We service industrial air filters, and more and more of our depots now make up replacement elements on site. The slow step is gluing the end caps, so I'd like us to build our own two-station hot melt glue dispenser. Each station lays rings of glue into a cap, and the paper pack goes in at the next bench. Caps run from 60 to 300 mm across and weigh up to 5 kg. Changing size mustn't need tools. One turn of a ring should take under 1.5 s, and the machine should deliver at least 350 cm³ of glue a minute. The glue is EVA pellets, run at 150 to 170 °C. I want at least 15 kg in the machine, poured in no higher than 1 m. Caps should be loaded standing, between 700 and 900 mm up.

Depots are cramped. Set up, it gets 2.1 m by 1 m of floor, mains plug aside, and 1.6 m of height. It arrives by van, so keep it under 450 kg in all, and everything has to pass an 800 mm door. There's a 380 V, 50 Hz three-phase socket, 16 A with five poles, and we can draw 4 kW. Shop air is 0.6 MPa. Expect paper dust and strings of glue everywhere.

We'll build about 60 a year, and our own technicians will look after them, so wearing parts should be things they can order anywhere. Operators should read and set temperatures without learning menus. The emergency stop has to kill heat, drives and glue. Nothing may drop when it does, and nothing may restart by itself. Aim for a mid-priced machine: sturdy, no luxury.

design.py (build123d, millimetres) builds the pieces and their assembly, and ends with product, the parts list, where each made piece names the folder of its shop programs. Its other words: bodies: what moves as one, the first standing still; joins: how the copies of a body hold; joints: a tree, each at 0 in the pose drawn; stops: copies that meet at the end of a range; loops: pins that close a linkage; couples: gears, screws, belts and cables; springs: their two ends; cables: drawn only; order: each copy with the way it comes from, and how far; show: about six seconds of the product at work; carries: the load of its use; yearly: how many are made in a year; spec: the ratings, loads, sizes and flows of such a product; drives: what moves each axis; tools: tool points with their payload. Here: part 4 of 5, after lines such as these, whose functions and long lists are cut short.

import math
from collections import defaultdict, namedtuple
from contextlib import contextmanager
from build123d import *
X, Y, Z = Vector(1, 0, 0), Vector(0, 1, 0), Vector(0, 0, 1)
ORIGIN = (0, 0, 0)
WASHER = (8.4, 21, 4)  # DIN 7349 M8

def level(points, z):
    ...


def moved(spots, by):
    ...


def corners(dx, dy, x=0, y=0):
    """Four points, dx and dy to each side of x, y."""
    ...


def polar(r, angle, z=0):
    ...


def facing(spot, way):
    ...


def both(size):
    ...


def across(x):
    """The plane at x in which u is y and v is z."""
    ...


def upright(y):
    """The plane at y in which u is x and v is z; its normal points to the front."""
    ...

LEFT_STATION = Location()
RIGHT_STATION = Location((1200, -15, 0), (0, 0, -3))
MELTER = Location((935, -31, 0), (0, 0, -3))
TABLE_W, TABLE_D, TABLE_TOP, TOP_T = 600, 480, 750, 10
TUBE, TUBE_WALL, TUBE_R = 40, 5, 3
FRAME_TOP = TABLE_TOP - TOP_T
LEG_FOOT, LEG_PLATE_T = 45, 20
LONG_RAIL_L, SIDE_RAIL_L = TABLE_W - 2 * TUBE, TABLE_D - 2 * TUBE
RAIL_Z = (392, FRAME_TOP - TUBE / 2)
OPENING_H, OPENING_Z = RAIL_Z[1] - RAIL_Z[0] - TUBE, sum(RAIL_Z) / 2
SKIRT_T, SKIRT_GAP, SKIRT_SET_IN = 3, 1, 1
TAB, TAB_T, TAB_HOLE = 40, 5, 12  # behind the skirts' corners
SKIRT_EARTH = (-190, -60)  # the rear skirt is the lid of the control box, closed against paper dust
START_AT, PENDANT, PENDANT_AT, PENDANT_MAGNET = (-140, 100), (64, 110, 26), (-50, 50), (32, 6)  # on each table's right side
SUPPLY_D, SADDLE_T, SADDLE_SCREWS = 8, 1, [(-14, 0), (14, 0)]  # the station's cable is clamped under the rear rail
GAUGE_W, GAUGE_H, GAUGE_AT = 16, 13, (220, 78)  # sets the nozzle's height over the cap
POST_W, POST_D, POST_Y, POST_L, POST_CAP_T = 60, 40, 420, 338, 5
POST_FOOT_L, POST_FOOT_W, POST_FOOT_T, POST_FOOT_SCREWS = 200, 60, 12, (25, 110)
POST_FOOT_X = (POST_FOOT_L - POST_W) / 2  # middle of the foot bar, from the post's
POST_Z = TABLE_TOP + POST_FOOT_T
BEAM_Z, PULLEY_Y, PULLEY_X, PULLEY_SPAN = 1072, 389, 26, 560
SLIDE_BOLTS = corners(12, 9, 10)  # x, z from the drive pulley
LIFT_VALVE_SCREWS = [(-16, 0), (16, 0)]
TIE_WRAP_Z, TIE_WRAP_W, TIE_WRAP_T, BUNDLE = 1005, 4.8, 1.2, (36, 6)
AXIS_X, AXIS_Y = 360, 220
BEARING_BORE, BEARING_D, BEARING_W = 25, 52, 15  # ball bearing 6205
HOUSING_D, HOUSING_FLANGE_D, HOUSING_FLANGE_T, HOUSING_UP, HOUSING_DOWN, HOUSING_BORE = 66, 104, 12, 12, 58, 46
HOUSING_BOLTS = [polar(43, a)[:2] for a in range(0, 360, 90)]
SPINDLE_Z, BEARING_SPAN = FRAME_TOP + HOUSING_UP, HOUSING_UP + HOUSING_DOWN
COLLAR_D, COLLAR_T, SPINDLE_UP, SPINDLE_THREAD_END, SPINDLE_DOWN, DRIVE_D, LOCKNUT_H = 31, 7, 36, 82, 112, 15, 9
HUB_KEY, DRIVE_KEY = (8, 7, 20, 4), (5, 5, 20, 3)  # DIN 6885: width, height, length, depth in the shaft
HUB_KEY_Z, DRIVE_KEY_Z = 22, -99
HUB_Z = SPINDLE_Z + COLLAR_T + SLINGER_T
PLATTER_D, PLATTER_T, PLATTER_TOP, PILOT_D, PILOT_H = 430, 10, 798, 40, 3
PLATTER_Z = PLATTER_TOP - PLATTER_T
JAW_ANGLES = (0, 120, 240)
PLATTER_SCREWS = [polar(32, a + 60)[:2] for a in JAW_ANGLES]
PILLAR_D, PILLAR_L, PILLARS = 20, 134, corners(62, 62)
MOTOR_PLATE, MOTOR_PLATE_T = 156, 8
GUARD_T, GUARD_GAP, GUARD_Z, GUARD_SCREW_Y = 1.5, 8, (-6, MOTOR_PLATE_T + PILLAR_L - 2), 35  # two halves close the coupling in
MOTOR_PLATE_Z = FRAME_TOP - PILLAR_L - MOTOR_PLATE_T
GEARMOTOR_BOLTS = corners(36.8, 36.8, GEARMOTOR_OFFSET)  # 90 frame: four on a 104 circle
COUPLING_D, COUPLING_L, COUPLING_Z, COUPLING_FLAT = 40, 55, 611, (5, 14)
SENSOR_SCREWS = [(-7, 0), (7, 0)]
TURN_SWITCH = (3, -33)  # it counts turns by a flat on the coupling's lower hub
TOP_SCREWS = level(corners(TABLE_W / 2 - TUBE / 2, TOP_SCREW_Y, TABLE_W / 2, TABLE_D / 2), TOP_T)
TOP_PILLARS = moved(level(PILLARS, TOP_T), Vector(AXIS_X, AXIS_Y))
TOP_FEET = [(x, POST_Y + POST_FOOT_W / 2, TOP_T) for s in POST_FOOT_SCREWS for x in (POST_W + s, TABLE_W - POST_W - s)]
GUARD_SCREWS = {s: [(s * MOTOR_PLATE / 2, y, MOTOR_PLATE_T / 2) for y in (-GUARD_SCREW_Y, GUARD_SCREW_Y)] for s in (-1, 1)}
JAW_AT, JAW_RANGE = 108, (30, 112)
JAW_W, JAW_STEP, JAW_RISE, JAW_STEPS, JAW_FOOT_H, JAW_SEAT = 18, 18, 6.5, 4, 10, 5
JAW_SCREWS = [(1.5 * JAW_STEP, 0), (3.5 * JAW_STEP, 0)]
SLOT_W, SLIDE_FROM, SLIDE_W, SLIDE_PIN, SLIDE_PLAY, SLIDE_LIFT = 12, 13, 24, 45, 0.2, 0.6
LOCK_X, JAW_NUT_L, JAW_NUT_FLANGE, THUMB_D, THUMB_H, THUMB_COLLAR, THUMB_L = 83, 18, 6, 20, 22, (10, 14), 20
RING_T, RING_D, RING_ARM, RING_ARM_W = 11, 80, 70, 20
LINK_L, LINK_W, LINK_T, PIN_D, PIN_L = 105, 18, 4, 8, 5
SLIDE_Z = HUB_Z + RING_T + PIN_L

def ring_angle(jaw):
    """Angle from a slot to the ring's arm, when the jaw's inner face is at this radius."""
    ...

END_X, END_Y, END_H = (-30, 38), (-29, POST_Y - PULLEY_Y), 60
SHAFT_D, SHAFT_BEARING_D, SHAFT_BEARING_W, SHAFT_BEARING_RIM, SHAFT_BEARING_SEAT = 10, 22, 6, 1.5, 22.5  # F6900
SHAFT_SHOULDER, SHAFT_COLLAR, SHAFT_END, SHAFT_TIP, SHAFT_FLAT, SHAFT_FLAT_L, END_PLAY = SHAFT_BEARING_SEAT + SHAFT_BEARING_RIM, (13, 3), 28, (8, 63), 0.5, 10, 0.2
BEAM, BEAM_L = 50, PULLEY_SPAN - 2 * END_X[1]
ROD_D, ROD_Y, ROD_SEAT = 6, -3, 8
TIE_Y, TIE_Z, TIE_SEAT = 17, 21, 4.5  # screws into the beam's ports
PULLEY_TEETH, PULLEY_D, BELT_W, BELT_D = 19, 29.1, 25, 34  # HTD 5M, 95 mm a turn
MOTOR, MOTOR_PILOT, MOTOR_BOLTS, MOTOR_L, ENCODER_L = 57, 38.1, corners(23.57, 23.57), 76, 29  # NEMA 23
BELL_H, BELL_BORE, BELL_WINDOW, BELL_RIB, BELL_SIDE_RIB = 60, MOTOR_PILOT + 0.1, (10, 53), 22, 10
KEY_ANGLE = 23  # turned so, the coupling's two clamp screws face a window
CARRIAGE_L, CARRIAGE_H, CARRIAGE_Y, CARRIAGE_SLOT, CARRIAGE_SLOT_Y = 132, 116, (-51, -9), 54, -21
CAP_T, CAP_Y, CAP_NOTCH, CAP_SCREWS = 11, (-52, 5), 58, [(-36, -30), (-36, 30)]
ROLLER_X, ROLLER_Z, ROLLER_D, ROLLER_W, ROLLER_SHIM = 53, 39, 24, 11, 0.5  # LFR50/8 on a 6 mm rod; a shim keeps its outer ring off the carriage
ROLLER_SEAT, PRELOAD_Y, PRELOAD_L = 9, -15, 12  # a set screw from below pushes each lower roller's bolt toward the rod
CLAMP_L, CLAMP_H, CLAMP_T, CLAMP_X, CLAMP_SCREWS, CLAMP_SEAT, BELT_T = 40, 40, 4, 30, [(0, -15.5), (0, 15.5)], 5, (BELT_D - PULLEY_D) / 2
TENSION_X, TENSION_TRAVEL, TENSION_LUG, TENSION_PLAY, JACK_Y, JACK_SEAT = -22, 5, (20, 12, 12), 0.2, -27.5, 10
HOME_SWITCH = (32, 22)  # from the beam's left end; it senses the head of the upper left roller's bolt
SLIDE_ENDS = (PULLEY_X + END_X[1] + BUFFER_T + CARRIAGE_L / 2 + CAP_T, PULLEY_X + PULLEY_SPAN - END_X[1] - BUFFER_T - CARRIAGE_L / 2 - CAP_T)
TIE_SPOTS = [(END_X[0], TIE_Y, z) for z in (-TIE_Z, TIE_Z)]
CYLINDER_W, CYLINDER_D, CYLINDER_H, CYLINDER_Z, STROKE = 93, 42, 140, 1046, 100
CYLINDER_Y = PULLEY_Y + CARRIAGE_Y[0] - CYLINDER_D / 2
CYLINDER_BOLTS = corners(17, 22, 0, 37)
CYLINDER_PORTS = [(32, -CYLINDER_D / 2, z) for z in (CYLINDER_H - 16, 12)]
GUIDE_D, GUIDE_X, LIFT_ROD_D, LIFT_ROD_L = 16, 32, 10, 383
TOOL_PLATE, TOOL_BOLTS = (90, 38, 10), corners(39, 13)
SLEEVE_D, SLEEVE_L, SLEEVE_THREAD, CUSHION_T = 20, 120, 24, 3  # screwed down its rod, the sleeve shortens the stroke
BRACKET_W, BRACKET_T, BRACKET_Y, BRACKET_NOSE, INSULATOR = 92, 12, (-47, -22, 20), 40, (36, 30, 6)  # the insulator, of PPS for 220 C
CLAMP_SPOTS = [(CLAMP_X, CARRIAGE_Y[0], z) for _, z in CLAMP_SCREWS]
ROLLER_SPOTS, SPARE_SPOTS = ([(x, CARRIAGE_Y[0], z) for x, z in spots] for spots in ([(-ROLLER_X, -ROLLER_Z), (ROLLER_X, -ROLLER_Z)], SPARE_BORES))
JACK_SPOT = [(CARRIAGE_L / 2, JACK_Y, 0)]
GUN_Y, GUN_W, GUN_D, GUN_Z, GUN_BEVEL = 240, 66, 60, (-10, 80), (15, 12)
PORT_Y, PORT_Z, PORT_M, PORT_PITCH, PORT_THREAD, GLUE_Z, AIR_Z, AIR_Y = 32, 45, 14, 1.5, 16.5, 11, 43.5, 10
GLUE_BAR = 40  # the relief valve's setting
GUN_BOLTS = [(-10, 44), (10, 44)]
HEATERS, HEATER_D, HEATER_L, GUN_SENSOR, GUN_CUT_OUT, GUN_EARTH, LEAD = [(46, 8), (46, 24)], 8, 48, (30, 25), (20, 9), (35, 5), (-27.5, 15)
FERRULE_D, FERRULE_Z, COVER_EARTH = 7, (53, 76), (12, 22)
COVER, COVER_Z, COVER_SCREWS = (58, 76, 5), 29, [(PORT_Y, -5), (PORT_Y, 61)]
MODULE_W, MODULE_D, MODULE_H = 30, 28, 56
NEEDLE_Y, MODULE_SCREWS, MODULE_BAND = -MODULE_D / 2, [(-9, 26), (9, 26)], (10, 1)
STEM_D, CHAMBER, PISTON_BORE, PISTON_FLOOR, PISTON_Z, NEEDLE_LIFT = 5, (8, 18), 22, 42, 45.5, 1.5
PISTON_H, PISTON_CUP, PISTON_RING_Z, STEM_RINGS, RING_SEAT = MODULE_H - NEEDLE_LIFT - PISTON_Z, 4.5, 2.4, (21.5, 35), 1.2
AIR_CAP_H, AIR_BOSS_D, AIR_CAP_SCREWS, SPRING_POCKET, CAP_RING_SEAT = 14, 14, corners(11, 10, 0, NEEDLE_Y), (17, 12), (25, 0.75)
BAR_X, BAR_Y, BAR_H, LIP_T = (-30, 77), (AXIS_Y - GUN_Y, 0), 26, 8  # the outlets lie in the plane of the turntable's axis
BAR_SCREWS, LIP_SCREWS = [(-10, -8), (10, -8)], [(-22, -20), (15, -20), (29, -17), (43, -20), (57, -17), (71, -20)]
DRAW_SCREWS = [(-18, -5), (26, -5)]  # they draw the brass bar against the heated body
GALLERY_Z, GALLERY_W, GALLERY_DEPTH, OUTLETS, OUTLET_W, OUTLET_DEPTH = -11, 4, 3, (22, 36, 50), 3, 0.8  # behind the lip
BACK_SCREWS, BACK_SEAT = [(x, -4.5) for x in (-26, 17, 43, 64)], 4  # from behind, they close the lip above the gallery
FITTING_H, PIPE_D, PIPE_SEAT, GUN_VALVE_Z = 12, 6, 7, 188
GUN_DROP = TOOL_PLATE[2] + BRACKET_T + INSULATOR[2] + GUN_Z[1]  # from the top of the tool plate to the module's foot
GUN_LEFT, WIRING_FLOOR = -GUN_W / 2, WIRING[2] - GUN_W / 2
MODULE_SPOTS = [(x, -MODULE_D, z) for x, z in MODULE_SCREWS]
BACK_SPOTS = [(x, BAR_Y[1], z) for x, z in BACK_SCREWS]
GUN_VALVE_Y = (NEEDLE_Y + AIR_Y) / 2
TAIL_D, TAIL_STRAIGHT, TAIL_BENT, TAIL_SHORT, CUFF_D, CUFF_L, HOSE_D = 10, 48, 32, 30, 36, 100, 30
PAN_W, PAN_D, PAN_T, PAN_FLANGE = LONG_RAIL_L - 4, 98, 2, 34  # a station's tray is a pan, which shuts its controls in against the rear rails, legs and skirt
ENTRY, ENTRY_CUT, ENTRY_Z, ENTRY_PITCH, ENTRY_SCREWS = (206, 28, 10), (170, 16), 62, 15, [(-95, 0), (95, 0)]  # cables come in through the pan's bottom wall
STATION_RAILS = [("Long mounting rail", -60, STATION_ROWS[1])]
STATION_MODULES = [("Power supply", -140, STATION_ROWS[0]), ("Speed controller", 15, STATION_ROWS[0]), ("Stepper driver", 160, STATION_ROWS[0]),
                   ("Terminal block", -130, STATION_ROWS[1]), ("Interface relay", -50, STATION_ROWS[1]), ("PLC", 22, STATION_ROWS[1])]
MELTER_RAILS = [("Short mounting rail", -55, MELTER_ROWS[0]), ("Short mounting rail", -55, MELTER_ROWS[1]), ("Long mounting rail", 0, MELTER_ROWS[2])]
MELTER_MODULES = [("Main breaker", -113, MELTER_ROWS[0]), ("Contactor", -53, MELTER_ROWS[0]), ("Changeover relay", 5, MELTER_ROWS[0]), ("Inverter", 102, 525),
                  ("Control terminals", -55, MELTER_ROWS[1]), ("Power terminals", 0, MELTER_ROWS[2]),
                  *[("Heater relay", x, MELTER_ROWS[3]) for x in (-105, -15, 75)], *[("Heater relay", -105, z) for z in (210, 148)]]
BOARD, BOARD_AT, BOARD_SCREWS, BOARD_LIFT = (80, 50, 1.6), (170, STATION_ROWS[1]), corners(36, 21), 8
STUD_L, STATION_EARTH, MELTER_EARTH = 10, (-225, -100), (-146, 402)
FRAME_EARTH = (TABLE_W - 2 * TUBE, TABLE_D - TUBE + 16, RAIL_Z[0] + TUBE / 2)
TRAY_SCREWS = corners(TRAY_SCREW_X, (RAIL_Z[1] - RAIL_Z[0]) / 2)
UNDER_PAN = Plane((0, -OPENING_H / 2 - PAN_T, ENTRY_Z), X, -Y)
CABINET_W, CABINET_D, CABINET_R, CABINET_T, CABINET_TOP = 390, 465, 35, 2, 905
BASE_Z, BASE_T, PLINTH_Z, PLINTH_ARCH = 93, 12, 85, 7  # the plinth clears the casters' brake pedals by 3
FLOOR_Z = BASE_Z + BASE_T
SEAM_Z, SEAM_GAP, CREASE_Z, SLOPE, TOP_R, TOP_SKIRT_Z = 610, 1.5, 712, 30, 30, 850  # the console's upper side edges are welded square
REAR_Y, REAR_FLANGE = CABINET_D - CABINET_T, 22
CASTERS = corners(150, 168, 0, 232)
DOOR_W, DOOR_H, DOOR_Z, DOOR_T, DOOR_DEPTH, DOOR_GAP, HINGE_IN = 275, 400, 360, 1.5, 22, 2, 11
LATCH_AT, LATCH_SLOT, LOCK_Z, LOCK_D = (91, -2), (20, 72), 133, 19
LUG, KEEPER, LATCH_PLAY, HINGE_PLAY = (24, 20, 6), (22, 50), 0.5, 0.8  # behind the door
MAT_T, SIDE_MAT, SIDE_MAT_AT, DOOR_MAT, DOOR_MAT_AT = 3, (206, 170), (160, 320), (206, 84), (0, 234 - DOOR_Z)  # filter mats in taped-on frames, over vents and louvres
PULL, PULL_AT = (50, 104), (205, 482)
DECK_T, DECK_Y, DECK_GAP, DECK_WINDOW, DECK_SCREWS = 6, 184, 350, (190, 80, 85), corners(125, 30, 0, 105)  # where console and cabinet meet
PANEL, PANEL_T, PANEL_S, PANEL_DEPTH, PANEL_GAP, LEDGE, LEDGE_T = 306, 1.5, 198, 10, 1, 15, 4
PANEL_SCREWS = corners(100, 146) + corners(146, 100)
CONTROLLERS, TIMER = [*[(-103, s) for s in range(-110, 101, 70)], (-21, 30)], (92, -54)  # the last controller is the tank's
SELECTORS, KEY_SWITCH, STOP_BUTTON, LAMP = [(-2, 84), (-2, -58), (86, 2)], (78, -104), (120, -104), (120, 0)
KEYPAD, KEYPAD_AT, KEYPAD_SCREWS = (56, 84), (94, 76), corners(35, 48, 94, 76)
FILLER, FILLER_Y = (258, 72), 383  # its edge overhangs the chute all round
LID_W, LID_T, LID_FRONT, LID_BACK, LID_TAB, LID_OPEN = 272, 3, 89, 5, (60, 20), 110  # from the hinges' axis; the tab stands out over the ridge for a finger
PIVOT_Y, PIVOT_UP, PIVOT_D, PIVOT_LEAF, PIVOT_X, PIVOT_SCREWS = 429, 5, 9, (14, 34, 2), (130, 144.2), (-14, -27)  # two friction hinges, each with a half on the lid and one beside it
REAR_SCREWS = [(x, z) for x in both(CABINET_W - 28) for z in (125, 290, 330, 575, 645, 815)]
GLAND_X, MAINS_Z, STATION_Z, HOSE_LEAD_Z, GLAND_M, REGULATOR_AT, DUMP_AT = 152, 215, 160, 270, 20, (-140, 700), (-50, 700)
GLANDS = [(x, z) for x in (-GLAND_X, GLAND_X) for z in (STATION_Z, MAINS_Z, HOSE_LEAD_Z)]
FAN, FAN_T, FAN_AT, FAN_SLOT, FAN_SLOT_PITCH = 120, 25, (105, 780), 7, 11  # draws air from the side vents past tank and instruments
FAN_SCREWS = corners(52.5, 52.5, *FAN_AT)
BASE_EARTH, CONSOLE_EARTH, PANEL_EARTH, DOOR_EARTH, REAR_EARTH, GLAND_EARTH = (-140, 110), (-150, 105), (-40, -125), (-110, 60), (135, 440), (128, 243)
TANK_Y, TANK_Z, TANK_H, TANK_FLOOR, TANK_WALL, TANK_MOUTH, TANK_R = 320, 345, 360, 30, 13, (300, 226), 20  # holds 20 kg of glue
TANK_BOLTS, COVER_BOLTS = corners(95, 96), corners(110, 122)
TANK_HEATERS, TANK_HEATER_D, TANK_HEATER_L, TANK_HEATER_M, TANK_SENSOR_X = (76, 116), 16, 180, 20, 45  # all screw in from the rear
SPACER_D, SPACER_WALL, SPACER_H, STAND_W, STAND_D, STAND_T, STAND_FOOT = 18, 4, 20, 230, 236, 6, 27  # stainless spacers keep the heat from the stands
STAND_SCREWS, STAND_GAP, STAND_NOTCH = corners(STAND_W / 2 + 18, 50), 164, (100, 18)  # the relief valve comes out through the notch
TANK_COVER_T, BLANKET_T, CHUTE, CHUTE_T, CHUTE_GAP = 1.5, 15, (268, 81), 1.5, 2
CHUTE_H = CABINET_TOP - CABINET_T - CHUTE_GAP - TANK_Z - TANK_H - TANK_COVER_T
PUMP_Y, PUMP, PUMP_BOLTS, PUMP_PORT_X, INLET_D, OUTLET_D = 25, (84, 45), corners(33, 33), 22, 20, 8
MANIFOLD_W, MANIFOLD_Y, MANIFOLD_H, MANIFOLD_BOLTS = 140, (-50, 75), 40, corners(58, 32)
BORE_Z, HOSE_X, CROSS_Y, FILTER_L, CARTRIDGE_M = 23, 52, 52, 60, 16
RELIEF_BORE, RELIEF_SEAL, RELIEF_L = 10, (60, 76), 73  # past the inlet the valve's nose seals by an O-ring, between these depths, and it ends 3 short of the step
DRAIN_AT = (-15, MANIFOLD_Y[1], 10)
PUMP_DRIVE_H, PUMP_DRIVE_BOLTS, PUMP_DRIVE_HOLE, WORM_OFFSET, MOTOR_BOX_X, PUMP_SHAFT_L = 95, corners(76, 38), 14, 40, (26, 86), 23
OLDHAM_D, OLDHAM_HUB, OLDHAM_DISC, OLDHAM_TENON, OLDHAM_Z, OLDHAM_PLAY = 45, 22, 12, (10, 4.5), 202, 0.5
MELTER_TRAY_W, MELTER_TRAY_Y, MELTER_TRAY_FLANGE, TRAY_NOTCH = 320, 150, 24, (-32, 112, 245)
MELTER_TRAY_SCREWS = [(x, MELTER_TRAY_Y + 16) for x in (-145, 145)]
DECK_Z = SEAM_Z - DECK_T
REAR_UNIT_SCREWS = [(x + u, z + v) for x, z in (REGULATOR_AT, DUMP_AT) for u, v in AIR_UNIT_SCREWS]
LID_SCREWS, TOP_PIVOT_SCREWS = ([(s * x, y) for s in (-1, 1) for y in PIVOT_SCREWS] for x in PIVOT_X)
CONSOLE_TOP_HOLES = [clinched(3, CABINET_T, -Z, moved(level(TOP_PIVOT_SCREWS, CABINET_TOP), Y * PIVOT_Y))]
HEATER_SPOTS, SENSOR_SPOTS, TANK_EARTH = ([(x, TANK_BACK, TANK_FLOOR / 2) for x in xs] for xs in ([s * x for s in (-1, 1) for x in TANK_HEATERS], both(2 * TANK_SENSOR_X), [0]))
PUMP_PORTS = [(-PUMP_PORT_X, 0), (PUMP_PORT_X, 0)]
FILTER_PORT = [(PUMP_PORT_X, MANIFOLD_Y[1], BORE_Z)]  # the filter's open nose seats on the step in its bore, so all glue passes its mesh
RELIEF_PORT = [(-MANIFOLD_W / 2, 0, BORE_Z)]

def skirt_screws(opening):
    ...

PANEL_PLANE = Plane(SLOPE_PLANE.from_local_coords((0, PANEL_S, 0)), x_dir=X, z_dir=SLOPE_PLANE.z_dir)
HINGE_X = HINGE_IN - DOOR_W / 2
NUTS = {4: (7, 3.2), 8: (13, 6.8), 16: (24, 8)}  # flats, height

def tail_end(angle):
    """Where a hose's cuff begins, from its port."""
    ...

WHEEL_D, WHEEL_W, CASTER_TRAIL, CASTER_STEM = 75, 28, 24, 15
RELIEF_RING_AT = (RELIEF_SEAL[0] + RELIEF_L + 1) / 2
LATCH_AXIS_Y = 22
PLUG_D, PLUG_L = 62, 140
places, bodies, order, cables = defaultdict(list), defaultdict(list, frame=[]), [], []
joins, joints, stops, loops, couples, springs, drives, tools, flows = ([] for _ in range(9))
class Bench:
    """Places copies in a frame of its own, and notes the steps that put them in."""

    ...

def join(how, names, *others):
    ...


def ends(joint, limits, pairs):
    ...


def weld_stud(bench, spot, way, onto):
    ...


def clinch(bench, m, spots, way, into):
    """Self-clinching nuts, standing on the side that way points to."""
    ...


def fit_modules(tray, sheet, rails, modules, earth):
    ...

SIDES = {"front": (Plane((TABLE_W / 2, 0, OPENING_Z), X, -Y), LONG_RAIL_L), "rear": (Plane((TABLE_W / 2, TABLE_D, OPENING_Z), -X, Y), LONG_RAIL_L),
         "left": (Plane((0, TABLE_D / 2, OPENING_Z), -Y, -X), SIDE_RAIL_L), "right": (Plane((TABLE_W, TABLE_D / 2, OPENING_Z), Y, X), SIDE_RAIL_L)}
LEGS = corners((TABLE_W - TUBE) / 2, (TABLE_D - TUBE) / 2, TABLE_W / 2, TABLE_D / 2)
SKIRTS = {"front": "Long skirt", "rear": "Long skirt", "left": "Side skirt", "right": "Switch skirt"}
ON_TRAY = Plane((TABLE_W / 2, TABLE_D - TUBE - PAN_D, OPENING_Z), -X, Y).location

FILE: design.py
def build_table(bench, side):
    with bench.group(f"{side} frame", -Y, TABLE_D) as frame:  # MIG welded
        legs = frame.put_all("Leg", [Pos(x, y, LEG_FOOT + LEG_PLATE_T) for x, y in LEGS])
        for leg, plate in zip(legs, frame.put_all("Leg plate", [Pos(x, y, LEG_FOOT) for x, y in LEGS], -Z, 10)):
            join("weld", plate, leg)
        for name, pair in (("front", (0, 2)), ("rear", (3, 1)), ("left", (1, 0)), ("right", (2, 3))):
            plane, length = SIDES[name]
            wall, rise = frame.at(plane.location), (OPENING_H + TUBE) / 2
            rolls = (Rot(-90, 0, 0),) * 2 if length == LONG_RAIL_L else (Rot(90, 0, 0), Rot(-90, 0, 0))
            rails = wall.put_all("Long rail" if length == LONG_RAIL_L else "Side rail", [Pos(0, y, -TUBE / 2) * roll for y, roll in zip((-rise, rise), rolls)], Z, TUBE + 5)
            join("weld", rails, *[legs[k] for k in pair])
            spots = [(-1, -1, 0), (1, -1, 90), (1, 1, 180), (-1, 1, 270)]
            tabs = wall.put_all("Skirt tab", [Location((i * length / 2, j * OPENING_H / 2, -SKIRT_SET_IN - SKIRT_T - TAB_T), (0, 0, a)) for i, j, a in spots], Z, 12)
            for tab, (i, j, _) in zip(tabs, spots):
                join("weld", tab, legs[pair[i > 0]], rails[j > 0])
            if name == "rear":
                weld_stud(frame, FRAME_EARTH, Z, rails[0])
    saddle = bench.at(Plane((TABLE_W / 2, TABLE_D - TUBE / 2, RAIL_Z[0] - TUBE / 2), X, -Z).location)
    saddle.put("Cable saddle", Location(), Z, 10)
    saddle.screws("Button screw", 5, 6, level(SADDLE_SCREWS, SADDLE_T), -Z)
    for k, (x, y) in enumerate(LEGS, 1):
        with bench.at(Pos(x, y, 0)).group(f"{side} foot {k}", -Z, 60) as foot:
            foot.step([foot.copy("Foot pad"), foot.copy("Foot stud")])
            foot.put("Foot nut", Pos(0, 0, LEG_FOOT - NUTS[16][1]), Z, 66)
    with bench.at(ON_TRAY).group(f"{side} tray", -Z, 10, Y * 380) as tray:
        fit_modules(tray, tray.put("Station tray"), STATION_RAILS, STATION_MODULES, STATION_EARTH)
        board = tray.at(Pos(*BOARD_AT, 0))
        board.screw_in("Standoff", level(BOARD_SCREWS, 0), -Z, PAN_D + 10)
        board.put("Valve board", Pos(0, 0, BOARD_LIFT), Z, PAN_D)
        board.screws("Cap screw", 3, 6, level(BOARD_SCREWS, BOARD_LIFT + BOARD[2]), -Z, travel=PAN_D)
        entry = tray.at(UNDER_PAN.location)
        entry.put("Cable entry", Location(), Z, PAN_FLANGE + 5)
        entry.screws("Button screw", 4, 16, level(ENTRY_SCREWS, ENTRY[2]), -Z, travel=PAN_FLANGE + 10)
    bench.at(ON_TRAY).screws("Button screw", 5, 8, level(TRAY_SCREWS, PAN_D - PAN_T), Z, Y * 400, PAN_D + 30)


def fit_skirts(bench, side, open_side):
    walls = {name: bench.at(plane.location * Pos(0, 0, -SKIRT_SET_IN)) for name, (plane, _) in SIDES.items() if name != open_side}
    for name, wall in walls.items():
        if name == "front" or name == "left":
            wall.put(SKIRTS[name], Pos(0, 0, -SKIRT_T), Z, 10)
        else:
            with wall.group(f"{side} {name} skirt", Z, 50) as unit:
                sheet = unit.put(SKIRTS[name], Pos(0, 0, -SKIRT_T))
                if name == "rear":
                    weld_stud(unit, (*SKIRT_EARTH, -SKIRT_T), -Z, sheet)
                else:
                    unit.put("Start button", Pos(*START_AT, 0), Z, 50)
                    unit.put("Switch nut", facing((*START_AT, -SKIRT_T), -Z), -Z, 50)
                    magnet, _ = unit.step([unit.copy(piece, Pos(*PENDANT_AT, 0)) for piece in ("Pendant magnet", "Teach pendant")], Z, 10)
                    join("magnet", magnet, sheet)
        wall.screws("Button screw", 5, 8, level(skirt_screws(SIDES[name][1]), 0), -Z)


def build_turntable(bench, side, angle):
    name = f"{side} turntable"
    with bench.group(f"{side} top", Z, 380) as top:
        plate = top.put("Top plate", Pos(0, 0, FRAME_TOP))
        axis = top.at(Pos(AXIS_X, AXIS_Y, 0))
        with axis.group(f"{side} spindle", -Z, 60) as unit:
            turning = unit.at(Rot(0, 0, angle), name)
            housing = unit.put("Bearing housing", Pos(0, 0, FRAME_TOP))
            rings = [unit.step([unit.copy("Spindle bearing outer", Pos(0, 0, z)), turning.copy("Spindle bearing inner", Pos(0, 0, z))], way, 20)
                     for z, way in ((SPINDLE_Z - BEARING_W, Z), (SPINDLE_Z - BEARING_SPAN, -Z))]
            spindle = turning.put("Spindle", Pos(0, 0, SPINDLE_Z), Z, 120)
            join("press", [outer for outer, _ in rings], housing)
            join("press", [inner for _, inner in rings], spindle)
            turning.put("Spindle locknut", Pos(0, 0, SPINDLE_Z - BEARING_SPAN) * Rot(180, 0, 0), -Z, 50)
            turning.put("Drive key", Pos(DRIVE_D / 2 - DRIVE_KEY[3], 0, SPINDLE_Z + DRIVE_KEY_Z), X, 10)
        axis.screws("Cap screw", 8, 20, level(HOUSING_BOLTS, FRAME_TOP - HOUSING_FLANGE_T), Z)
        turning = axis.at(Rot(0, 0, angle), name)
        coupling = turning.put("Jaw coupling", Pos(0, 0, COUPLING_Z), -Z, 35)
        axis.put_all("Pillar", [Pos(x, y, FRAME_TOP - PILLAR_L) for x, y in PILLARS], -Z, 10)
        top.screws("Countersunk screw", 8, 20, moved(TOP_PILLARS, Z * FRAME_TOP), -Z)
        with axis.at(Pos(0, 0, MOTOR_PLATE_Z)).group(f"{side} gearmotor", -Z, 40) as unit:
            motor, shaft = unit.step([unit.copy("Gearmotor"), unit.copy("Gearmotor shaft", Rot(0, 0, angle), name)])
            unit.put("Motor plate", Location(), Z, 45)
            unit.screws("Cap screw", 8, 20, level(GEARMOTOR_BOLTS, MOTOR_PLATE_T), -Z)
            switch = unit.at(Location((*TURN_SWITCH, MOTOR_PLATE_T), (0, 0, 180)))
            switch.put("Proximity switch", Location(), Z, 10)
            switch.screws("Cap screw", 3, 20, level(SENSOR_SCREWS, 14), -Z)
        axis.screws("Cap screw", 8, 20, level(PILLARS, MOTOR_PLATE_Z), Z)
        join("clamp", coupling, spindle, shaft)
        for turn in (0, 180):
            half = axis.at(Location((0, 0, MOTOR_PLATE_Z), (0, 0, turn)))
            half.put("Coupling guard", Location(), X, MOTOR_PLATE / 2 + 5)
            half.screws("Button screw", 4, 8, moved(GUARD_SCREWS[1], X * GUARD_T), -X)
    bench.screws("Countersunk screw", 5, 16, moved(TOP_SCREWS, Z * FRAME_TOP), -Z)

    turning = bench.at(Location((AXIS_X, AXIS_Y, 0), (0, 0, angle)), name)
    turning.put("Slinger", Pos(0, 0, SPINDLE_Z + COLLAR_T), Z, 35)
    turning.put("Hub key", Pos(BEARING_BORE / 2 - HUB_KEY[3], 0, SPINDLE_Z + HUB_KEY_Z), X, 10)
    chuck, swing = f"{side} chuck", ring_angle(JAW_AT)
    with turning.group(f"{side} platter", Z, 35) as unit:
        platter, slides = unit.put("Platter", Pos(0, 0, PLATTER_Z)), []
        for k, a in enumerate(JAW_ANGLES, 1):
            jaw = unit.at(Rot(0, 0, a) * Pos(JAW_AT, 0, 0), f"{side} jaw {k}")
            slides.append(jaw.put("Jaw slide", Pos(0, 0, SLIDE_Z), -Z, 15))
            jaw.put("Jaw", Pos(0, 0, PLATTER_TOP), Z, 10)
            jaw.screws("Cap screw", 5, 12, level(JAW_SCREWS, PLATTER_TOP + JAW_SEAT), -Z)
            if k == 1:
                nut = jaw.put("Jaw nut", Pos(LOCK_X, 0, PLATTER_Z - JAW_NUT_FLANGE), -Z, 15)
                jaw.screw_in("Thumb screw", [(LOCK_X, 0, PLATTER_TOP + JAW_FOOT_H)], -Z, THUMB_L + 20)
            jaw.joint(jaw.body, "slide", name, (SLIDE_PIN, 0, PLATTER_Z), X, range=[r - JAW_AT for r in JAW_RANGE], **({"holds_by": [nut, platter]} if k == 1 else {}))
        unit.put("Hub", Pos(0, 0, HUB_Z), -Z, 10)
        unit.screws("Countersunk screw", 6, 16, level(PLATTER_SCREWS, PLATTER_TOP), -Z)
        with unit.at(body=chuck).group(f"{side} chuck ring", -Z, 25) as ring:
            ring.put("Chuck ring", Location((0, 0, HUB_Z), (0, 0, swing)))
            pin = Vector(polar(RING_ARM, swing, HUB_Z + RING_T))
            lean = math.degrees(math.asin(-pin.Y / LINK_L))
            for k, a in enumerate(JAW_ANGLES, 1):
                arm = ring.at(Rot(0, 0, a))
                arm.put("Chuck link", Location(pin, (0, 0, lean)), Z, 10, f"{side} link {k}")
                arm.screw_in("Shoulder screw", [pin + Z * PIN_L], -Z, 18)
                arm.joint(f"{side} link {k}", "hinge", chuck, pin, Z)
                loops.append({"between": [f"{side} link {k}", f"{side} jaw {k}"], "at": arm.point((JAW_AT + SLIDE_PIN, 0, pin.Z)), "axis": arm.way(Z)})
        for k, a in enumerate(JAW_ANGLES, 1):
            unit.at(Rot(0, 0, a), f"{side} jaw {k}").screw_in("Shoulder screw", [(JAW_AT + SLIDE_PIN, 0, pin.Z)], Z, 18)
    turning.screws("Countersunk screw", 8, 25, [(0, 0, PLATTER_TOP)], -Z)
    turning.joint(name, "hinge", "frame", (0, 0, PLATTER_TOP), Z)
    limits = [round(ring_angle(r) - swing, 2) for r in JAW_RANGE[::-1]]
    turning.joint(chuck, "hinge", name, (0, 0, HUB_Z), Z, range=limits, holds_by=[nut, platter])
    ends(chuck, limits, [(nut, platter), (slides[0], platter)])
    drives.append({"joint": name, "by": [motor, shaft], "rated": 15, "peak": 20, "speed": 324})
    tools.append({"on": platter, "at": turning.point((0, 0, PLATTER_TOP)), "payload_kg": 5})
    return plate


def build_posts(bench, side, inner):
    for k, (x, way) in enumerate(((POST_W / 2, 1), (TABLE_W - POST_W / 2, -1))):
        with bench.group(f"{side} post {k + 1}", Z, 10) as unit:  # MIG welded
            foot = unit.put("Post foot", Location((x + way * POST_FOOT_X, POST_Y + POST_FOOT_W / 2, TABLE_TOP), (0, 0, 90 - 90 * way)))
            post = unit.put("Post", Pos(x, POST_Y + POST_D / 2, POST_Z), Z, 10)
            join("weld", [foot, unit.put("Post cap", Pos(x, POST_Y + POST_D / 2, POST_Z + POST_L), Z, 10)], post)
        if way != inner:
            join("tie", bench.put("Cable tie", Pos(x, POST_Y + POST_D / 2, TIE_WRAP_Z), in_place="tied"), post)
    bench.screws("Countersunk screw", 8, 20, level(TOP_FEET, POST_Z), -Z)
    valve = bench.at(Location((TABLE_W / 2 + inner * (TABLE_W - POST_W) / 2, POST_Y + POST_D / 2, POST_Z + POST_L + POST_CAP_T), (0, 0, 90 - 90 * inner)))
    valve.put("Lift valve", Location(), Z, 10)
    valve.screws("Cap screw", 4, 30, level(LIFT_VALVE_SCREWS, 24), -Z)
    return valve

def build_pulley_end(end, name, shaft_piece, upright_):
    """An end housing with its pulley; upright_ turns the shaft's collar to the top."""
    housing = end.put("End housing")
    buffer = end.put("Buffer", across(END_X[1]).location, X, 10)
    join("glue", buffer, housing)
    axis = end.at(upright_)
    turning, inners = axis.at(body=name), []
    pulley = turning.put("Pulley", Location(), X, 60)
    for flip in (Location(), Rot(180, 0, 0)):
        seat = axis.at(flip * Pos(0, 0, SHAFT_BEARING_SEAT))
        outer, inner = seat.step([seat.copy("Pulley bearing outer"), seat.copy("Pulley bearing inner", Pos(0, 0, SHAFT_BEARING_RIM - SHAFT_BEARING_W), name)], Z, 10)
        join("press", outer, housing)
        inners.append(inner)
    shaft = turning.put(shaft_piece, Location(), Z, 70)
    join("glue", [*inners, pulley], shaft)  # retaining compound
    join("snap", turning.put("Shaft clip", Pos(0, 0, -SHAFT_SHOULDER - END_PLAY - 1.05), -Z, 10), shaft)
    for way in [-Z] if shaft_piece == "Drive shaft" else [-Z, Z]:
        join("press", axis.put("Bearing plug", facing(way * END_H / 2, way), way, 10), housing)
    turning.screws("Set screw", 4, 8, [(SHAFT_D / 2 - SHAFT_FLAT + 8, 0, 0)], -X)
    axis.joint(name, "hinge", "frame", ORIGIN, Z)
    return housing, buffer, pulley, shaft


def build_slide(bench, side, x):
    name, drive, idler = f"{side} slide", f"{side} drive pulley", f"{side} idler pulley"
    start = Pos(PULLEY_X, PULLEY_Y, BEAM_Z)
    far = Pos(PULLEY_SPAN, 0, 0) * Rot(0, 180, 0)
    with bench.at(start).group(f"{side} slide module", -Y, 20) as slide:
        slide.put("Beam", Pos(END_X[1], 0, 0))
        with slide.group(f"{side} drive end", -X, 15) as end:
            housing, near_buffer, pulley, shaft = build_pulley_end(end, drive, "Drive shaft", Location())
        slide.screws("Cap screw", 4, 75, moved(TIE_SPOTS, X * TIE_SEAT), X)
        rods = slide.put_all("Guide rod", [facing((PULLEY_SPAN / 2, ROD_Y, z), X) for z in both(BEAM)], X, BEAM_L + 20)
        join("glue", rods, housing)  # retaining compound
        with slide.at(Pos(x - PULLEY_X, 0, 0), name).group(f"{side} carriage", X, 600) as unit:
            unit.put("Carriage")
            fixed = unit.at(Plane((CLAMP_X, CARRIAGE_SLOT_Y, 0), X, Y).location)
            fixed.put("Belt pad", Location(), Z, 20)
            clamp = fixed.put("Belt clamp", Pos(0, 0, CLAMP_T + BELT_T), Z, 20)
            unit.screws("Cap screw", 4, 35, moved(CLAMP_SPOTS, Y * CLAMP_SEAT), Y)
            with fixed.at(Pos(TENSION_X - CLAMP_X, 0, 0)).group(f"{side} tensioner", Z, 30) as slider:
                slider.put("Tension block")
                slider.put("Belt clamp", Pos(0, 0, CLAMP_T + BELT_T), Z, 10)
                slider.screws("Cap screw", 4, 10, level(CLAMP_SCREWS, 0), Z)
            unit.screws("Cap screw", 5, 70, moved(JACK_SPOT, X * -JACK_SEAT), -X, travel=70 + JACK_SEAT + 5)
            caps = []
            for s in (-1, 1):
                face = unit.at(Plane((s * CARRIAGE_L / 2, 0, 0), Y, X * s).location)
                caps.append(face.put("Carriage cap", Location(), Z, 10))
                face.screws("Cap screw", 4, 16, level(CAP_SCREWS, CAP_T - 4.5), -Z)
            unit.put_all("Roller shim", [facing((u, CARRIAGE_Y[1], z), Y) for u, z in corners(ROLLER_X, ROLLER_Z)], Y, 20)
            for k, (u, z) in enumerate(corners(ROLLER_X, ROLLER_Z), 1):
                seat = facing((u, CARRIAGE_Y[1] + ROLLER_SHIM, z), Y)
                roller, _ = unit.step([unit.copy("Roller", seat, f"{side} roller {k}"), unit.copy("Roller inner", seat)], Y, 20)
                unit.joint(f"{side} roller {k}", "hinge", name, (u, ROD_Y, z), Y)
                couples.append({"follows": f"{side} roller {k}", "drive": name, "between": [roller, rods[z > 0]], "friction": True})
            behind = CARRIAGE_Y[1] + ROLLER_SHIM + ROLLER_W
            unit.screws("Cap screw", 8, 25, [(u, behind, ROLLER_Z) for u in (-ROLLER_X, ROLLER_X)], -Y)
            unit.screws("Cap screw", 8, 55, moved(ROLLER_SPOTS, Y * ROLLER_SEAT), Y, travel=55 + ROLLER_SEAT + 5)
            unit.screws("Set screw", 5, PRELOAD_L, [(u, PRELOAD_Y, -ROLLER_Z - 4 - PRELOAD_L) for u in (-ROLLER_X, ROLLER_X)], Z)
            unit.put_all("Roller nut", [facing((u, behind, -ROLLER_Z), Y) for u in (-ROLLER_X, ROLLER_X)], Y, 15)
        with slide.at(far).group(f"{side} idler end", -X, 15) as end:
            _, far_buffer, idler_pulley, _ = build_pulley_end(end, idler, "Idler shaft", Rot(180, 0, 0))
        slide.at(far).screws("Cap screw", 4, 75, moved(TIE_SPOTS, X * TIE_SEAT), X)
        belt = slide.put("Belt", in_place="threaded")
        coupling = slide.put("Shaft coupling", Location((0, 0, SHAFT_TIP[1] - 14), (0, 0, KEY_ANGLE)), Z, 20, drive)
        slide.put("Coupling housing", Pos(0, 0, END_H / 2), Z, 60)
        top = slide.at(Pos(0, 0, END_H / 2 + BELL_H))
        motor, motor_shaft = top.step([top.copy("Slide motor"), top.copy("Slide motor shaft", body=drive)], Z, 25)
        top.screws("Cap screw", 4, 75, level(MOTOR_BOLTS, 5), -Z)
        join("clamp", coupling, shaft, motor_shaft)
        switch = slide.at(Pos(END_X[1] + HOME_SWITCH[0], HOME_SWITCH[1], BEAM / 2))
        switch.put("Proximity switch", Location(), Z, 20)
        switch.screws("Cap screw", 3, 20, level(SENSOR_SCREWS, 14), -Z)
    for end in (start, start * far):
        bench.at(end).screws("Cap screw", 6, 16, [(u, END_Y[1] + TUBE_WALL, z) for u, z in SLIDE_BOLTS], -Y, Y * POST_D)
    limits = [end - x for end in SLIDE_ENDS]
    bench.joint(name, "slide", "frame", (x, PULLEY_Y + ROD_Y, BEAM_Z), X, range=limits)
    ends(name, limits, zip(caps, (near_buffer, far_buffer)))
    couples.append({"follows": drive, "drive": name, "ratio": round(360 / (5 * PULLEY_TEETH), 3), "between": [pulley, clamp], "belt": belt})
    couples.append({"follows": idler, "drive": drive, "between": [idler_pulley, pulley], "belt": belt})
    drives.append({"joint": name, "by": [motor, motor_shaft], "rated": 80, "peak": 130, "speed": 500})


def build_lift(bench, side, x, out, hand):
    name = f"{side} lift"
    body = bench.at(Pos(x, CYLINDER_Y, CYLINDER_Z), f"{side} slide")
    rods = body.at(Pos(0, 0, -out), name)
    cylinder, rod = body.step([body.copy("Cylinder body"), rods.copy("Cylinder rods")], -Y, 20)
    body.screws("Cap screw", 5, 45, [(u, 8 - CYLINDER_D / 2, z) for u, z in CYLINDER_BOLTS], Y)
    elbows = [Plane(spot, polar_way, -Y).location for spot, polar_way in zip(CYLINDER_PORTS, (Vector(1, 0, -0.6), Vector(hand, 0, 0.9)))]
    body.put_all("Air elbow", elbows, -Y, 14)
    stop = CYLINDER_H + STROKE
    cushion = rods.put("Stop cushion", Pos(0, 0, stop), Z, LIFT_ROD_L - stop + 5)
    join("glue", cushion, rods.put("Stop sleeve", Pos(0, 0, stop + CUSHION_T), Z, LIFT_ROD_L - stop))
    rods.put("Sleeve nut", Pos(0, 0, stop + CUSHION_T + SLEEVE_L), Z, 30)
    bracket = rods.at(Pos(0, 0, -TOOL_PLATE[2] - BRACKET_T))
    bracket.put("Gun bracket", Location(), -Z, 10)
    bracket.screws("Cap screw", 6, 16, level(TOOL_BOLTS, 5), Z)
    limits = [out - STROKE, out]
    body.joint(name, "slide", body.body, ORIGIN, Z, range=limits)
    ends(name, limits, [(cushion, cylinder), (rod, cylinder)])
    drives.append({"joint": name, "by": [cylinder, rod], "rated": 225, "peak": 245, "speed": 200})
    return body, rods, [body.at(elbow) for elbow in elbows]


def build_valve_module(module, side):
    name = f"{side} needle"
    block_, axis = module.put("Valve module"), module.at(Pos(0, NEEDLE_Y, 0))
    seat = axis.put("Seat", Location(), -Z, 10)
    join("press", seat, block_)
    with axis.at(body=name).group(f"{side} needle set", Z, 60) as unit:  # its rings are greased
        needle = unit.put("Needle")
        for z in STEM_RINGS[::-1]:
            unit.put("Stem ring", Pos(0, 0, z), -Z, z)
        piston = unit.put("Piston", Pos(0, 0, PISTON_Z), Z, 10)  # thread locker holds it and seals its thread
        unit.put("Piston ring", Pos(0, 0, PISTON_Z + PISTON_RING_Z), -Z, PISTON_Z)
    axis.put("Cap ring", Pos(0, 0, MODULE_H - CAP_RING_SEAT[1] / 2), Z, 5)
    foot = (0, 0, PISTON_Z + PISTON_H - PISTON_CUP)
    spring = axis.put("Needle spring", Pos(foot), Z, 10)
    cap = module.put("Air cap", Pos(0, 0, MODULE_H), Z, 15)
    module.screws("Cap screw", 3, 16, level(AIR_CAP_SCREWS, MODULE_H + AIR_CAP_H - 4), -Z)
    with module.group(f"{side} nozzle", -Z, 10) as nozzle:
        bar = nozzle.put("Nozzle bar")
        nozzle.put("Port ring", Pos(0, NEEDLE_Y, -RING_SEAT / 2), Z, 5)
        lip = nozzle.at(upright(BAR_Y[0]).location)
        lip.put("Nozzle lip", Location(), Z, 10)
        lip.screws("Cap screw", 3, 12, level(LIP_SCREWS, LIP_T - 3), -Z)
        nozzle.screws("Cap screw", 3, 20, moved(BACK_SPOTS, Y * -BACK_SEAT), -Y)
    module.screws("Cap screw", 3, 30, level(BAR_SCREWS, 3.5 - BAR_H), Z)
    axis.joint(name, "slide", module.body, (0, 0, PISTON_Z), Z, range=[0, NEEDLE_LIFT])
    ends(name, (0, NEEDLE_LIFT), [(needle, seat), (piston, cap)])
    springs.append({"copy": spring, "from": [name, axis.point(foot)], "to": [module.body, axis.point((0, 0, MODULE_H + SPRING_POCKET[1]))]})
    drives.append({"joint": name, "by": [block_, piston], "rated": 190, "peak": 215, "speed": 100})
    tools.append({"on": bar, "at": module.point((OUTLETS[1], BAR_Y[0], -BAR_H)), "payload_kg": 1})  # the hose's end and its glue


def fit_hose(port, angle, plug=None):
    """A hose's end on its port; gives the place where the cuff begins."""
    cuff = port.at(tail_end(angle))
    names = [port.copy("Hose nipple"), port.copy({45: "Steep hose tail", 25: "Shallow hose tail", 0: "Straight hose tail"}[angle]), cuff.copy("Hose cuff")]
    port.step(names + ([cuff.copy("Hose plug", plug)] if plug else []), Z, 70)
    return cuff


def plug_place(hand):
    return Rot(0, 0, 0 if hand > 0 else 75) * Pos(CUFF_D / 2 + 14, 0, 36)


def supply_plug_place(side):
    return Pos(0, side * (CUFF_D / 2 + 14), 150) * Rot(180, 0, 0)


def build_gun(rods, side, hand):
    gun = rods.at(Pos(0, GUN_Y - CYLINDER_Y, -GUN_DROP))
    ports = {s: Plane((s * GUN_W / 2, PORT_Y, PORT_Z), Z, X * s).location for s in (-1, 1)}
    with gun.group(f"{side} gun", -Y, 45) as unit:
        body = unit.put("Gun body")
        unit.screw_in("Taper plug", [(0, PORT_Y, GUN_Z[0])], Z, 14)
        join("press", unit.put("Lead ferrule", Pos(*LEAD, FERRULE_Z[0]), Z, 30), body)
        unit.screw_in("Gun heater", [(WIRING_FLOOR, *spot) for spot in HEATERS], X, HEATER_L + 15)
        unit.screw_in("Gun sensor", [(WIRING_FLOOR, *GUN_SENSOR)], X, 30)
        unit.screw_in("Gun cut-out", [(WIRING_FLOOR, *GUN_CUT_OUT)], X, 20)
        unit.screw_in("Earth screw", [(WIRING_FLOOR, *GUN_EARTH)], X, 25)
        cover = unit.at(across(GUN_LEFT - COVER[2]).location)
        with cover.group(f"{side} gun cover", -Z, 10) as plate:
            plate.put("Gun cover")
            plate.screw_in("Cover earth screw", [(*COVER_EARTH, COVER[2])], -Z, 10)
        cover.screws("Countersunk screw", 3, 10, level(COVER_SCREWS, 0), Z)
        unit.at(ports[-hand]).put("Port plug", Location(), Z, 20)
        unit.put_all("Port ring", [facing((0, RING_SEAT / 2, z), Y) for z in (GLUE_Z, AIR_Z)], -Y, 5)
        with unit.group(f"{side} valve module", -Y, 10) as module:
            build_valve_module(module, side)
        unit.screws("Cap screw", 4, 35, moved(MODULE_SPOTS, Y * MODULE_BAND[1]), Y)
        unit.screws("Cap screw", 4, 70, [(x, GUN_D, z) for x, z in DRAW_SCREWS], -Y)
    gun.put("Insulator", Pos(0, GUN_BOLTS[0][1], GUN_Z[1]), -Y, 90)
    gun.screws("Cap screw", 6, 30, level(GUN_BOLTS, GUN_Z[1] + INSULATOR[2] + BRACKET_T), -Z)
    risers = [(0, NEEDLE_Y), (0, AIR_Y)]
    lower = gun.screw_in("Pipe fitting", level(risers, GUN_Z[1]), -Z, 10)
    pipes = gun.put_all("Air pipe", [Pos(*spot, GUN_Z[1] + FITTING_H - PIPE_SEAT) for spot in risers], Z, 10)
    with gun.group(f"{side} gun valve", Z, 12) as unit:
        place = Location((0, GUN_VALVE_Y, GUN_VALVE_Z), (0, 0, 90 - 90 * hand))
        unit.step([unit.copy(piece, place) for piece in ("Gun valve", "Gun valve coil", "Gun valve cap")])
        upper = unit.screw_in("Pipe fitting", level(risers, GUN_VALVE_Z), Z, 10)
        unit.put("Air elbow", place * Pos(0, 0, 26), Z, 10)
    for pipe, *fittings in zip(pipes, lower, upper):
        join("crimp", fittings, pipe)  # each fitting's nut closes an olive on the pipe
    flows.append({"of": "hot melt glue", "bar": GLUE_BAR, "in": gun.at(ports[hand]).point((0, 0, -PORT_THREAD)), "out": gun.point((OUTLETS[1], BAR_Y[0] + OUTLET_DEPTH / 2, 2 - BAR_H)),
                  "open": {f"{side} needle": NEEDLE_LIFT}, "shut": {f"{side} needle": 0}})
    return gun, gun.at(place), fit_hose(gun.at(ports[hand]), 45 if hand > 0 else 25, plug_place(hand))


Station = namedtuple("Station", "bench hand top lift_valve cylinder elbows gun gun_valve cuff")


def build_station(side, frame, hand, angle, x, out):
    """hand: 1 if the melter stands to the right. angle, x, out: where turntable, slide and lift stand."""
    bench = Bench(frame, steps)
    build_table(bench, side)
    top = build_turntable(bench, side, angle)
    lift_valve = build_posts(bench, side, hand)
    build_slide(bench, side, x)
    cylinder, rods, elbows = build_lift(bench, side, x, out, hand)
    gun, gun_valve, cuff = build_gun(rods, side, hand)
    fit_skirts(bench, side, None if hand > 0 else "left")
    return Station(bench, hand, top, lift_valve, cylinder, elbows, gun, gun_valve, cuff)


TANK_PLACE = Pos(0, TANK_Y, TANK_Z)
MANIFOLD_PLACE = Pos(0, TANK_Y + PUMP_Y, TANK_Z - MANIFOLD_H)
ON_MELTER_TRAY = upright(MELTER_TRAY_Y).location
ON_PANEL = PANEL_PLANE.location * Pos(0, 0, PANEL_T - PANEL_DEPTH)
ON_REAR = Plane((0, CABINET_D, 0), -X, Y).location
HINGES = {-1: DOOR_Z - DOOR_H / 2 + DOOR_T + HINGE_PLAY, 1: DOOR_Z + DOOR_H / 2 - DOOR_T}  # the pins' heads; the door hangs on the upper one


def build_tank(bench):
    with bench.group("tank set", Z, 520) as unit:
        tank = unit.at(TANK_PLACE)
        casting = tank.put("Tank")
        tank.screw_in("Tank heater", HEATER_SPOTS, -Y, TANK_HEATER_L + 10)
        for piece, spot in zip(("Tank cut-out", "Tank sensor", "Earth screw"), SENSOR_SPOTS + TANK_EARTH):
            tank.screw_in(piece, [spot], -Y, 15)
        join("glue", tank.put("Tank jacket", in_place="wound"), casting)  # held by foil tape
        with tank.at(Pos(0, 0, TANK_H)).group("tank top", Z, 10) as top:  # TIG welded
            cover = top.put("Tank cover")
            chute = top.put("Chute", Pos(0, FILLER_Y - TANK_Y, TANK_COVER_T), Z, 10)
            back = top.put("Chute back", Pos(0, 0, TANK_COVER_T) * upright(FILLER_Y - TANK_Y + CHUTE[1] / 2).location, Y, 10)
            join("weld", [cover, back], chute)
        tank.screws("Button screw", 5, 8, level(COVER_BOLTS, TANK_H + TANK_COVER_T), -Z)
        join("rests", tank.put("Cover blanket", Pos(0, 0, TANK_H + TANK_COVER_T), Z, CHUTE_H + 5), cover)
        with unit.at(MANIFOLD_PLACE).group("manifold set", -Z, 10) as manifold:
            manifold.put("Manifold")
            for s in (-1, 1):
                manifold.screw_in("Taper plug", [(s * MANIFOLD_W / 2, CROSS_Y, BORE_Z)], X * -s, 14)
            with manifold.at(facing(RELIEF_PORT[0], -X)).group("relief set", Z, RELIEF_L + 10) as relief:
                relief.put("Relief valve")
                relief.put("Relief ring", Pos(0, 0, -RELIEF_RING_AT), -Z, 10)
            manifold.put("Drain valve", Plane(DRAIN_AT, -X, Y).location, Y, 20)
            manifold.screw_in("Glue filter", FILTER_PORT, -Y, FILTER_L + 10)
            manifold.put("Inlet ring", Pos(*PUMP_PORTS[0], MANIFOLD_H - 0.8), Z, 5)
            manifold.put("Inlet ring", Pos(*PUMP_PORTS[0], 0.8), -Z, 5)
            manifold.put("Seat ring", Pos(*PUMP_PORTS[1], RING_SEAT / 2), -Z, 5)
            _, shaft = manifold.step([manifold.copy("Gear pump"), manifold.copy("Pump shaft", Rot(0, 0, 90), "pump")], -Z, 10)
            manifold.screws("Cap screw", 6, 55, level(PUMP_BOLTS, -PUMP[1]), Z)
        unit.at(MANIFOLD_PLACE).screws("Cap screw", 8, 55, level(MANIFOLD_BOLTS, 0), Z)
        top = OLDHAM_Z + 2 * OLDHAM_HUB + OLDHAM_DISC + OLDHAM_PLAY
        join("clamp", unit.put("Oldham hub", Pos(0, TANK_Y + PUMP_Y, top) * Rot(0, 0, 90) * Rot(180, 0, 0), -Z, 30, "pump"), shaft)
        tank.put_all("Tank spacer", [Pos(x, y, -SPACER_H) for x, y in TANK_BOLTS], -Z, 10)
        unit.put_all("Tank stand", [Location((0, TANK_Y, FLOOR_Z), (0, 0, a)) for a in (0, 180)], -Z, 110)
        tank.screws("Cap screw", 8, 40, level(TANK_BOLTS, -SPACER_H - STAND_T), Z)
    bench.screws("Cap screw", 6, 20, moved(level(STAND_SCREWS, BASE_Z), Y * TANK_Y), Z)


def build_pump_drive(bench):
    drive = bench.at(Pos(0, TANK_Y + PUMP_Y, FLOOR_Z))
    with drive.group("pump drive", Y, 400) as unit:
        motor, shaft = unit.step([unit.copy("Pump gearmotor"), unit.copy("Pump gearmotor shaft", body="pump")])
        join("clamp", unit.put("Oldham hub", Pos(0, 0, OLDHAM_Z - FLOOR_Z), Z, 45, "pump"), shaft)
        unit.put("Oldham disc", Pos(0, 0, OLDHAM_Z + OLDHAM_HUB - FLOOR_Z), Z, 20, "pump")
        unit.screw_in("Washer", level(PUMP_DRIVE_BOLTS, 8), -Z, 140)
    drive.screws("Cap screw", 8, 20, level(PUMP_DRIVE_BOLTS, 8 + WASHER[2]), -Z, Y * 400, 150)
    drive.joint("pump", "hinge", "frame", (0, 0, PUMP_DRIVE_H), Z)
    drives.append({"joint": "pump", "by": [motor, shaft], "rated": 30, "peak": 38, "speed": 420})


def build_lid(bench, top):
    axis = bench.at(Pos(0, PIVOT_Y, CABINET_TOP + PIVOT_UP))
    lid = axis.put("Lid", Pos(0, 0, -PIVOT_UP), Z, 10, "lid")
    for s in (-1, 1):
        leaf, foot = axis.step([axis.copy("Hinge leaf", Pos(s * PIVOT_X[0], 0, 0), "lid"), axis.copy("Hinge foot", Pos(s * PIVOT_X[1], 0, 0))], Z, 10)
    axis.at(body="lid").screws("Button screw", 3, 5, level(LID_SCREWS, LID_T + PIVOT_LEAF[2] - PIVOT_UP), -Z)
    axis.screws("Button screw", 3, 6, level(TOP_PIVOT_SCREWS, PIVOT_LEAF[2] - PIVOT_UP), -Z)
    axis.joint("lid", "hinge", "frame", ORIGIN, -X, range=[0, LID_OPEN], holds_by=[foot, leaf])
    ends("lid", [0], [(lid, top)])


def build_panel(bench):
    with bench.at(ON_PANEL).group("panel set", Z, 90) as panel:
        sheet = panel.put("Control panel", Pos(0, 0, -PANEL_T))
        clinch(panel, 3, level(KEYPAD_SCREWS, -PANEL_T), -Z, sheet)
        weld_stud(panel, (*PANEL_EARTH, -PANEL_T), -Z, sheet)
        for piece, spots in (("Temperature controller", CONTROLLERS), ("Timer", [TIMER])):
            instruments = panel.put_all(piece, [Pos(*spot, 0) for spot in spots], Z, 75)
            for instrument, clip in zip(instruments, panel.put_all("Instrument clip", [Pos(*spot, -PANEL_T) for spot in spots], -Z, 75)):
                join("clamp", clip, instrument)
        panel.put("Keypad", Pos(*KEYPAD_AT, 0), Z, 25)
        panel.screws("Button screw", 3, 6, level(KEYPAD_SCREWS, 1.5), -Z)
        panel.put_all("Selector", [Pos(*spot, 0) for spot in SELECTORS], Z, 50)
        panel.step([panel.copy(piece, Pos(*KEY_SWITCH, 0)) for piece in ("Key switch", "Switch key")], Z, 50)
        panel.put("Stop button", Pos(*STOP_BUTTON, 0), Z, 50)
        panel.put("Ready lamp", Pos(*LAMP, 0), Z, 50)
        panel.put_all("Switch nut", [facing((*spot, -PANEL_T), -Z) for spot in (*SELECTORS, KEY_SWITCH, STOP_BUTTON)], -Z, 50)
        panel.put("Lamp nut", facing((*LAMP, -PANEL_T), -Z), -Z, 50)
    bench.at(ON_PANEL).screws("Button screw", 4, 6, level(PANEL_SCREWS, 0), -Z)


def build_door(bench, shell, keeper):
    face, axis = bench.at(Plane((0, 0, DOOR_Z), X, -Y).location, "door"), (LATCH_AT[0], LATCH_AT[1] + LATCH_AXIS_Y, 0)
    with face.group("door set", Z, 35) as unit:
        door = unit.put("Door")
        weld_stud(unit, (*DOOR_EARTH, -DOOR_T), -Z, door)
        join("glue", unit.put("Door filter mat", Pos(*DOOR_MAT_AT, -DOOR_T) * Rot(180, 0, 0), -Z, 30), door)
        latch = unit.put("Latch", Pos(*LATCH_AT, 0), Z, 25)
        join("clamp", latch, door)
    for s, z in HINGES.items():
        bench.screw_in("Shoulder screw", [(HINGE_X, HINGE_IN, z)], Z * s, 40, Y * CABINET_D)
    cam = face.put("Latch cam", Pos(axis), -Z, CABINET_D, "latch")
    face.joint("latch", "hinge", "door", axis, -Z, range=[0, 90], holds_by=[latch, cam])
    bench.joint("door", "hinge", "frame", (HINGE_X, HINGE_IN, DOOR_Z), -Z, range=[0, 99], after={"latch": 90, "lock": 90}, holds_by="hand")
    ends("door", (0, 99), [(door, keeper), (door, shell)])
    barrel = bench.at(Plane((0, 0, LOCK_Z), X, -Y).location)
    lock = barrel.put("Panel lock", Location(), Z, 25)
    barrel.put("Lock nut", facing((0, 0, -CABINET_T), -Z), -Z, 25)
    cam = barrel.put("Lock cam", Location(), -Z, CABINET_D, "lock", turn={"at": barrel.point(ORIGIN), "axis": barrel.way(-Z), "angle": 90})
    barrel.joint("lock", "hinge", "frame", ORIGIN, -Z, range=[0, 90], holds_by=[lock, cam])


def build_melter():
    bench = Bench(MELTER, steps)
    with bench.group("cabinet", -Y, CABINET_D + 100) as unit:  # MIG stitch welded and ground flush
        shell = unit.put("Cabinet shell")
        clinch(unit, 4, [(x, REAR_Y - CABINET_T, z) for x, z in REAR_SCREWS if z < SEAM_Z], -Y, shell)
        base = unit.put("Base plate", Pos(0, 0, BASE_Z), -Z, 10)
        join("weld", [shell, unit.put("Plinth", Location(), -Z, 30)], base)
        lugs = unit.put_all("Hinge lug", [Pos(HINGE_X, 0, z + s * (PIN_L + LUG[2] / 2) - LUG[2] / 2) for s, z in HINGES.items()], Y, 20)
        keeper = unit.put("Door keeper", Pos(0, 0, DOOR_Z + LATCH_AT[1] + LATCH_AXIS_Y), Y, 20)
        join("weld", [*lugs, keeper, unit.put("Deck", Pos(0, 0, DECK_Z), Z, 10)], shell)
        weld_stud(unit, (*BASE_EARTH, FLOOR_Z), Z, base)
    build_door(bench, shell, keeper)
    for s in (-1, 1):
        join("snap", bench.put("Side pull", Plane((s * CABINET_W / 2, *PULL_AT), Y, X * s).location, X * s, 20), shell)
        join("glue", bench.put("Side filter mat", Plane((s * CABINET_W / 2, *SIDE_MAT_AT), Y, X * s).location, X * s, 20), shell)
    with bench.group("melter tray set", Y, 450) as tray:
        fit_modules(tray.at(ON_MELTER_TRAY), tray.put("Melter tray"), MELTER_RAILS, MELTER_MODULES, MELTER_EARTH)
    bench.screws("Button screw", 4, 10, level(MELTER_TRAY_SCREWS, SEAM_Z), -Z)
    bench.screws("Cap screw", 4, 16, level(MELTER_TRAY_SCREWS, BASE_Z), Z)
    build_tank(bench)
    build_pump_drive(bench)
    for x, y in CASTERS:
        caster, kind = bench.at(Pos(x, y, BASE_Z)), "Braked caster" if y > CABINET_D / 2 else "Caster"
        caster.step([caster.copy(f"{kind} fork"), caster.copy(f"{kind} wheel", facing((0, -CASTER_TRAIL, WHEEL_D / 2 - BASE_Z), X))], -Z, 25)
    with bench.group("console", Z, 320) as unit:  # TIG welded and ground flush
        wall = unit.put("Console wall")
        clinch(unit, 4, [(x, REAR_Y - CABINET_T, z) for x, z in REAR_SCREWS if z > SEAM_Z], -Y, wall)
        floor = unit.put("Console floor", Pos(0, 0, SEAM_Z), -Z, 10)
        weld_stud(unit, (*CONSOLE_EARTH, SEAM_Z + DECK_T), Z, floor)
        join("weld", unit.put("Heat shield", Location(), Z, 300), floor)
        with unit.group("console roof", Z, 80) as roof:
            top = roof.put("Console top")
            clinch(roof, 3, moved(CONSOLE_TOP_HOLES[0].spots, Z * -CABINET_T), -Z, top)
            join("weld", roof.at(PANEL_PLANE.location).put("Panel ledge", Pos(0, 0, -PANEL_DEPTH - LEDGE_T), -Z, 10), top)
        join("weld", [floor, top], wall)
    bench.screws("Button screw", 5, 12, level(DECK_SCREWS, SEAM_Z + DECK_T), -Z)
    build_panel(bench)
    with bench.at(ON_REAR).group("gland set", Z, 20) as rear:
        weld_stud(rear, (*GLAND_EARTH, -CABINET_T), -Z, rear.put("Gland plate", Pos(0, 0, -CABINET_T)))
        rear.screw_in("Gland", level(GLANDS, 0), -Z, 15)
        rear.put_all("Gland nut", [facing((*spot, -CABINET_T), -Z) for spot in GLANDS], -Z, 15)
    manifold = bench.at(MANIFOLD_PLACE)
    cuffs = [fit_hose(manifold.at(Plane((s * HOSE_X, MANIFOLD_Y[1], BORE_Z), Z, Y).location), 0, supply_plug_place(s)) for s in (-1, 1)]
    with bench.at(ON_REAR).group("rear set", Z, 35, Y * 620) as rear:
        sheet = rear.put("Rear panel", Pos(0, 0, -CABINET_T))
        clinch(rear, 4, level(REAR_UNIT_SCREWS, -CABINET_T), -Z, sheet)
        weld_stud(rear, (*REAR_EARTH, -CABINET_T), -Z, sheet)
        rear.put("Fan", Pos(*FAN_AT, -CABINET_T - FAN_T), -Z, 10)
        rear.screws("Button screw", 4, 35, level(FAN_SCREWS, 0), -Z)
        rear.put_all("Fan nut", [facing((*spot, -CABINET_T - FAN_T), -Z) for spot in FAN_SCREWS], -Z, 15)
        rear.put("Air regulator", Pos(*REGULATOR_AT, 0), Z, 10)
        rear.put("Dump valve", Pos(*DUMP_AT, 0), Z, 10)
        rear.screws("Button screw", 4, 8, level(REAR_UNIT_SCREWS, 2), -Z)
    bench.at(ON_REAR).screws("Button screw", 4, 8, level(REAR_SCREWS, 0), -Z)
    build_lid(bench, top)
    flows.append({"of": "hot melt glue", "bar": GLUE_BAR, "in": manifold.point((-PUMP_PORT_X, 7, MANIFOLD_H - 4)), "out": manifold.point((HOSE_X, CROSS_Y + 7, BORE_Z))})
    return bench, cuffs


steps = []
LEFT_X, RIGHT_X, LEFT_OUT = 156, 250, 40
left = build_station("left", LEFT_STATION, 1, 133, LEFT_X, LEFT_OUT)
right = build_station("right", RIGHT_STATION, -1, 93, RIGHT_X, STROKE)
melter, melter_cuffs = build_melter()
join("rests", right.bench.put("Setting block", Pos(*GAUGE_AT, TABLE_TOP), Z, 10), right.top)
MAINS_PLUG_AT = (-GLAND_X, 720, PLUG_D / 2)
melter.put("Mains plug", facing(MAINS_PLUG_AT, Y), Y, 50)


# ================================================================ cables and hoses
WIRE, CORD, EARTH, PINK, CLEAR, SLEEVING = "grey plastic", "#26242a rubber", "green-yellow plastic", "#d4849c plastic", "#dcc8d0 plastic", "#1d1f24 rubber"
NEUTRAL, HOT_WIRE, HOT_EARTH, SHEATHED = "blue plastic", "white fibreglass", "green-yellow fibreglass", "#a8452f silicone, sheathed two-core cable"
BEHIND_TABLE, ON_POST, UNDER_RAIL = TABLE_D + 15, POST_Y + POST_D + BUNDLE[1] / 2, RAIL_Z[0] - TUBE - 7


def cable(d, finish, *through):
    cables.append({"d": d, "finish": finish, "through": list(through)})
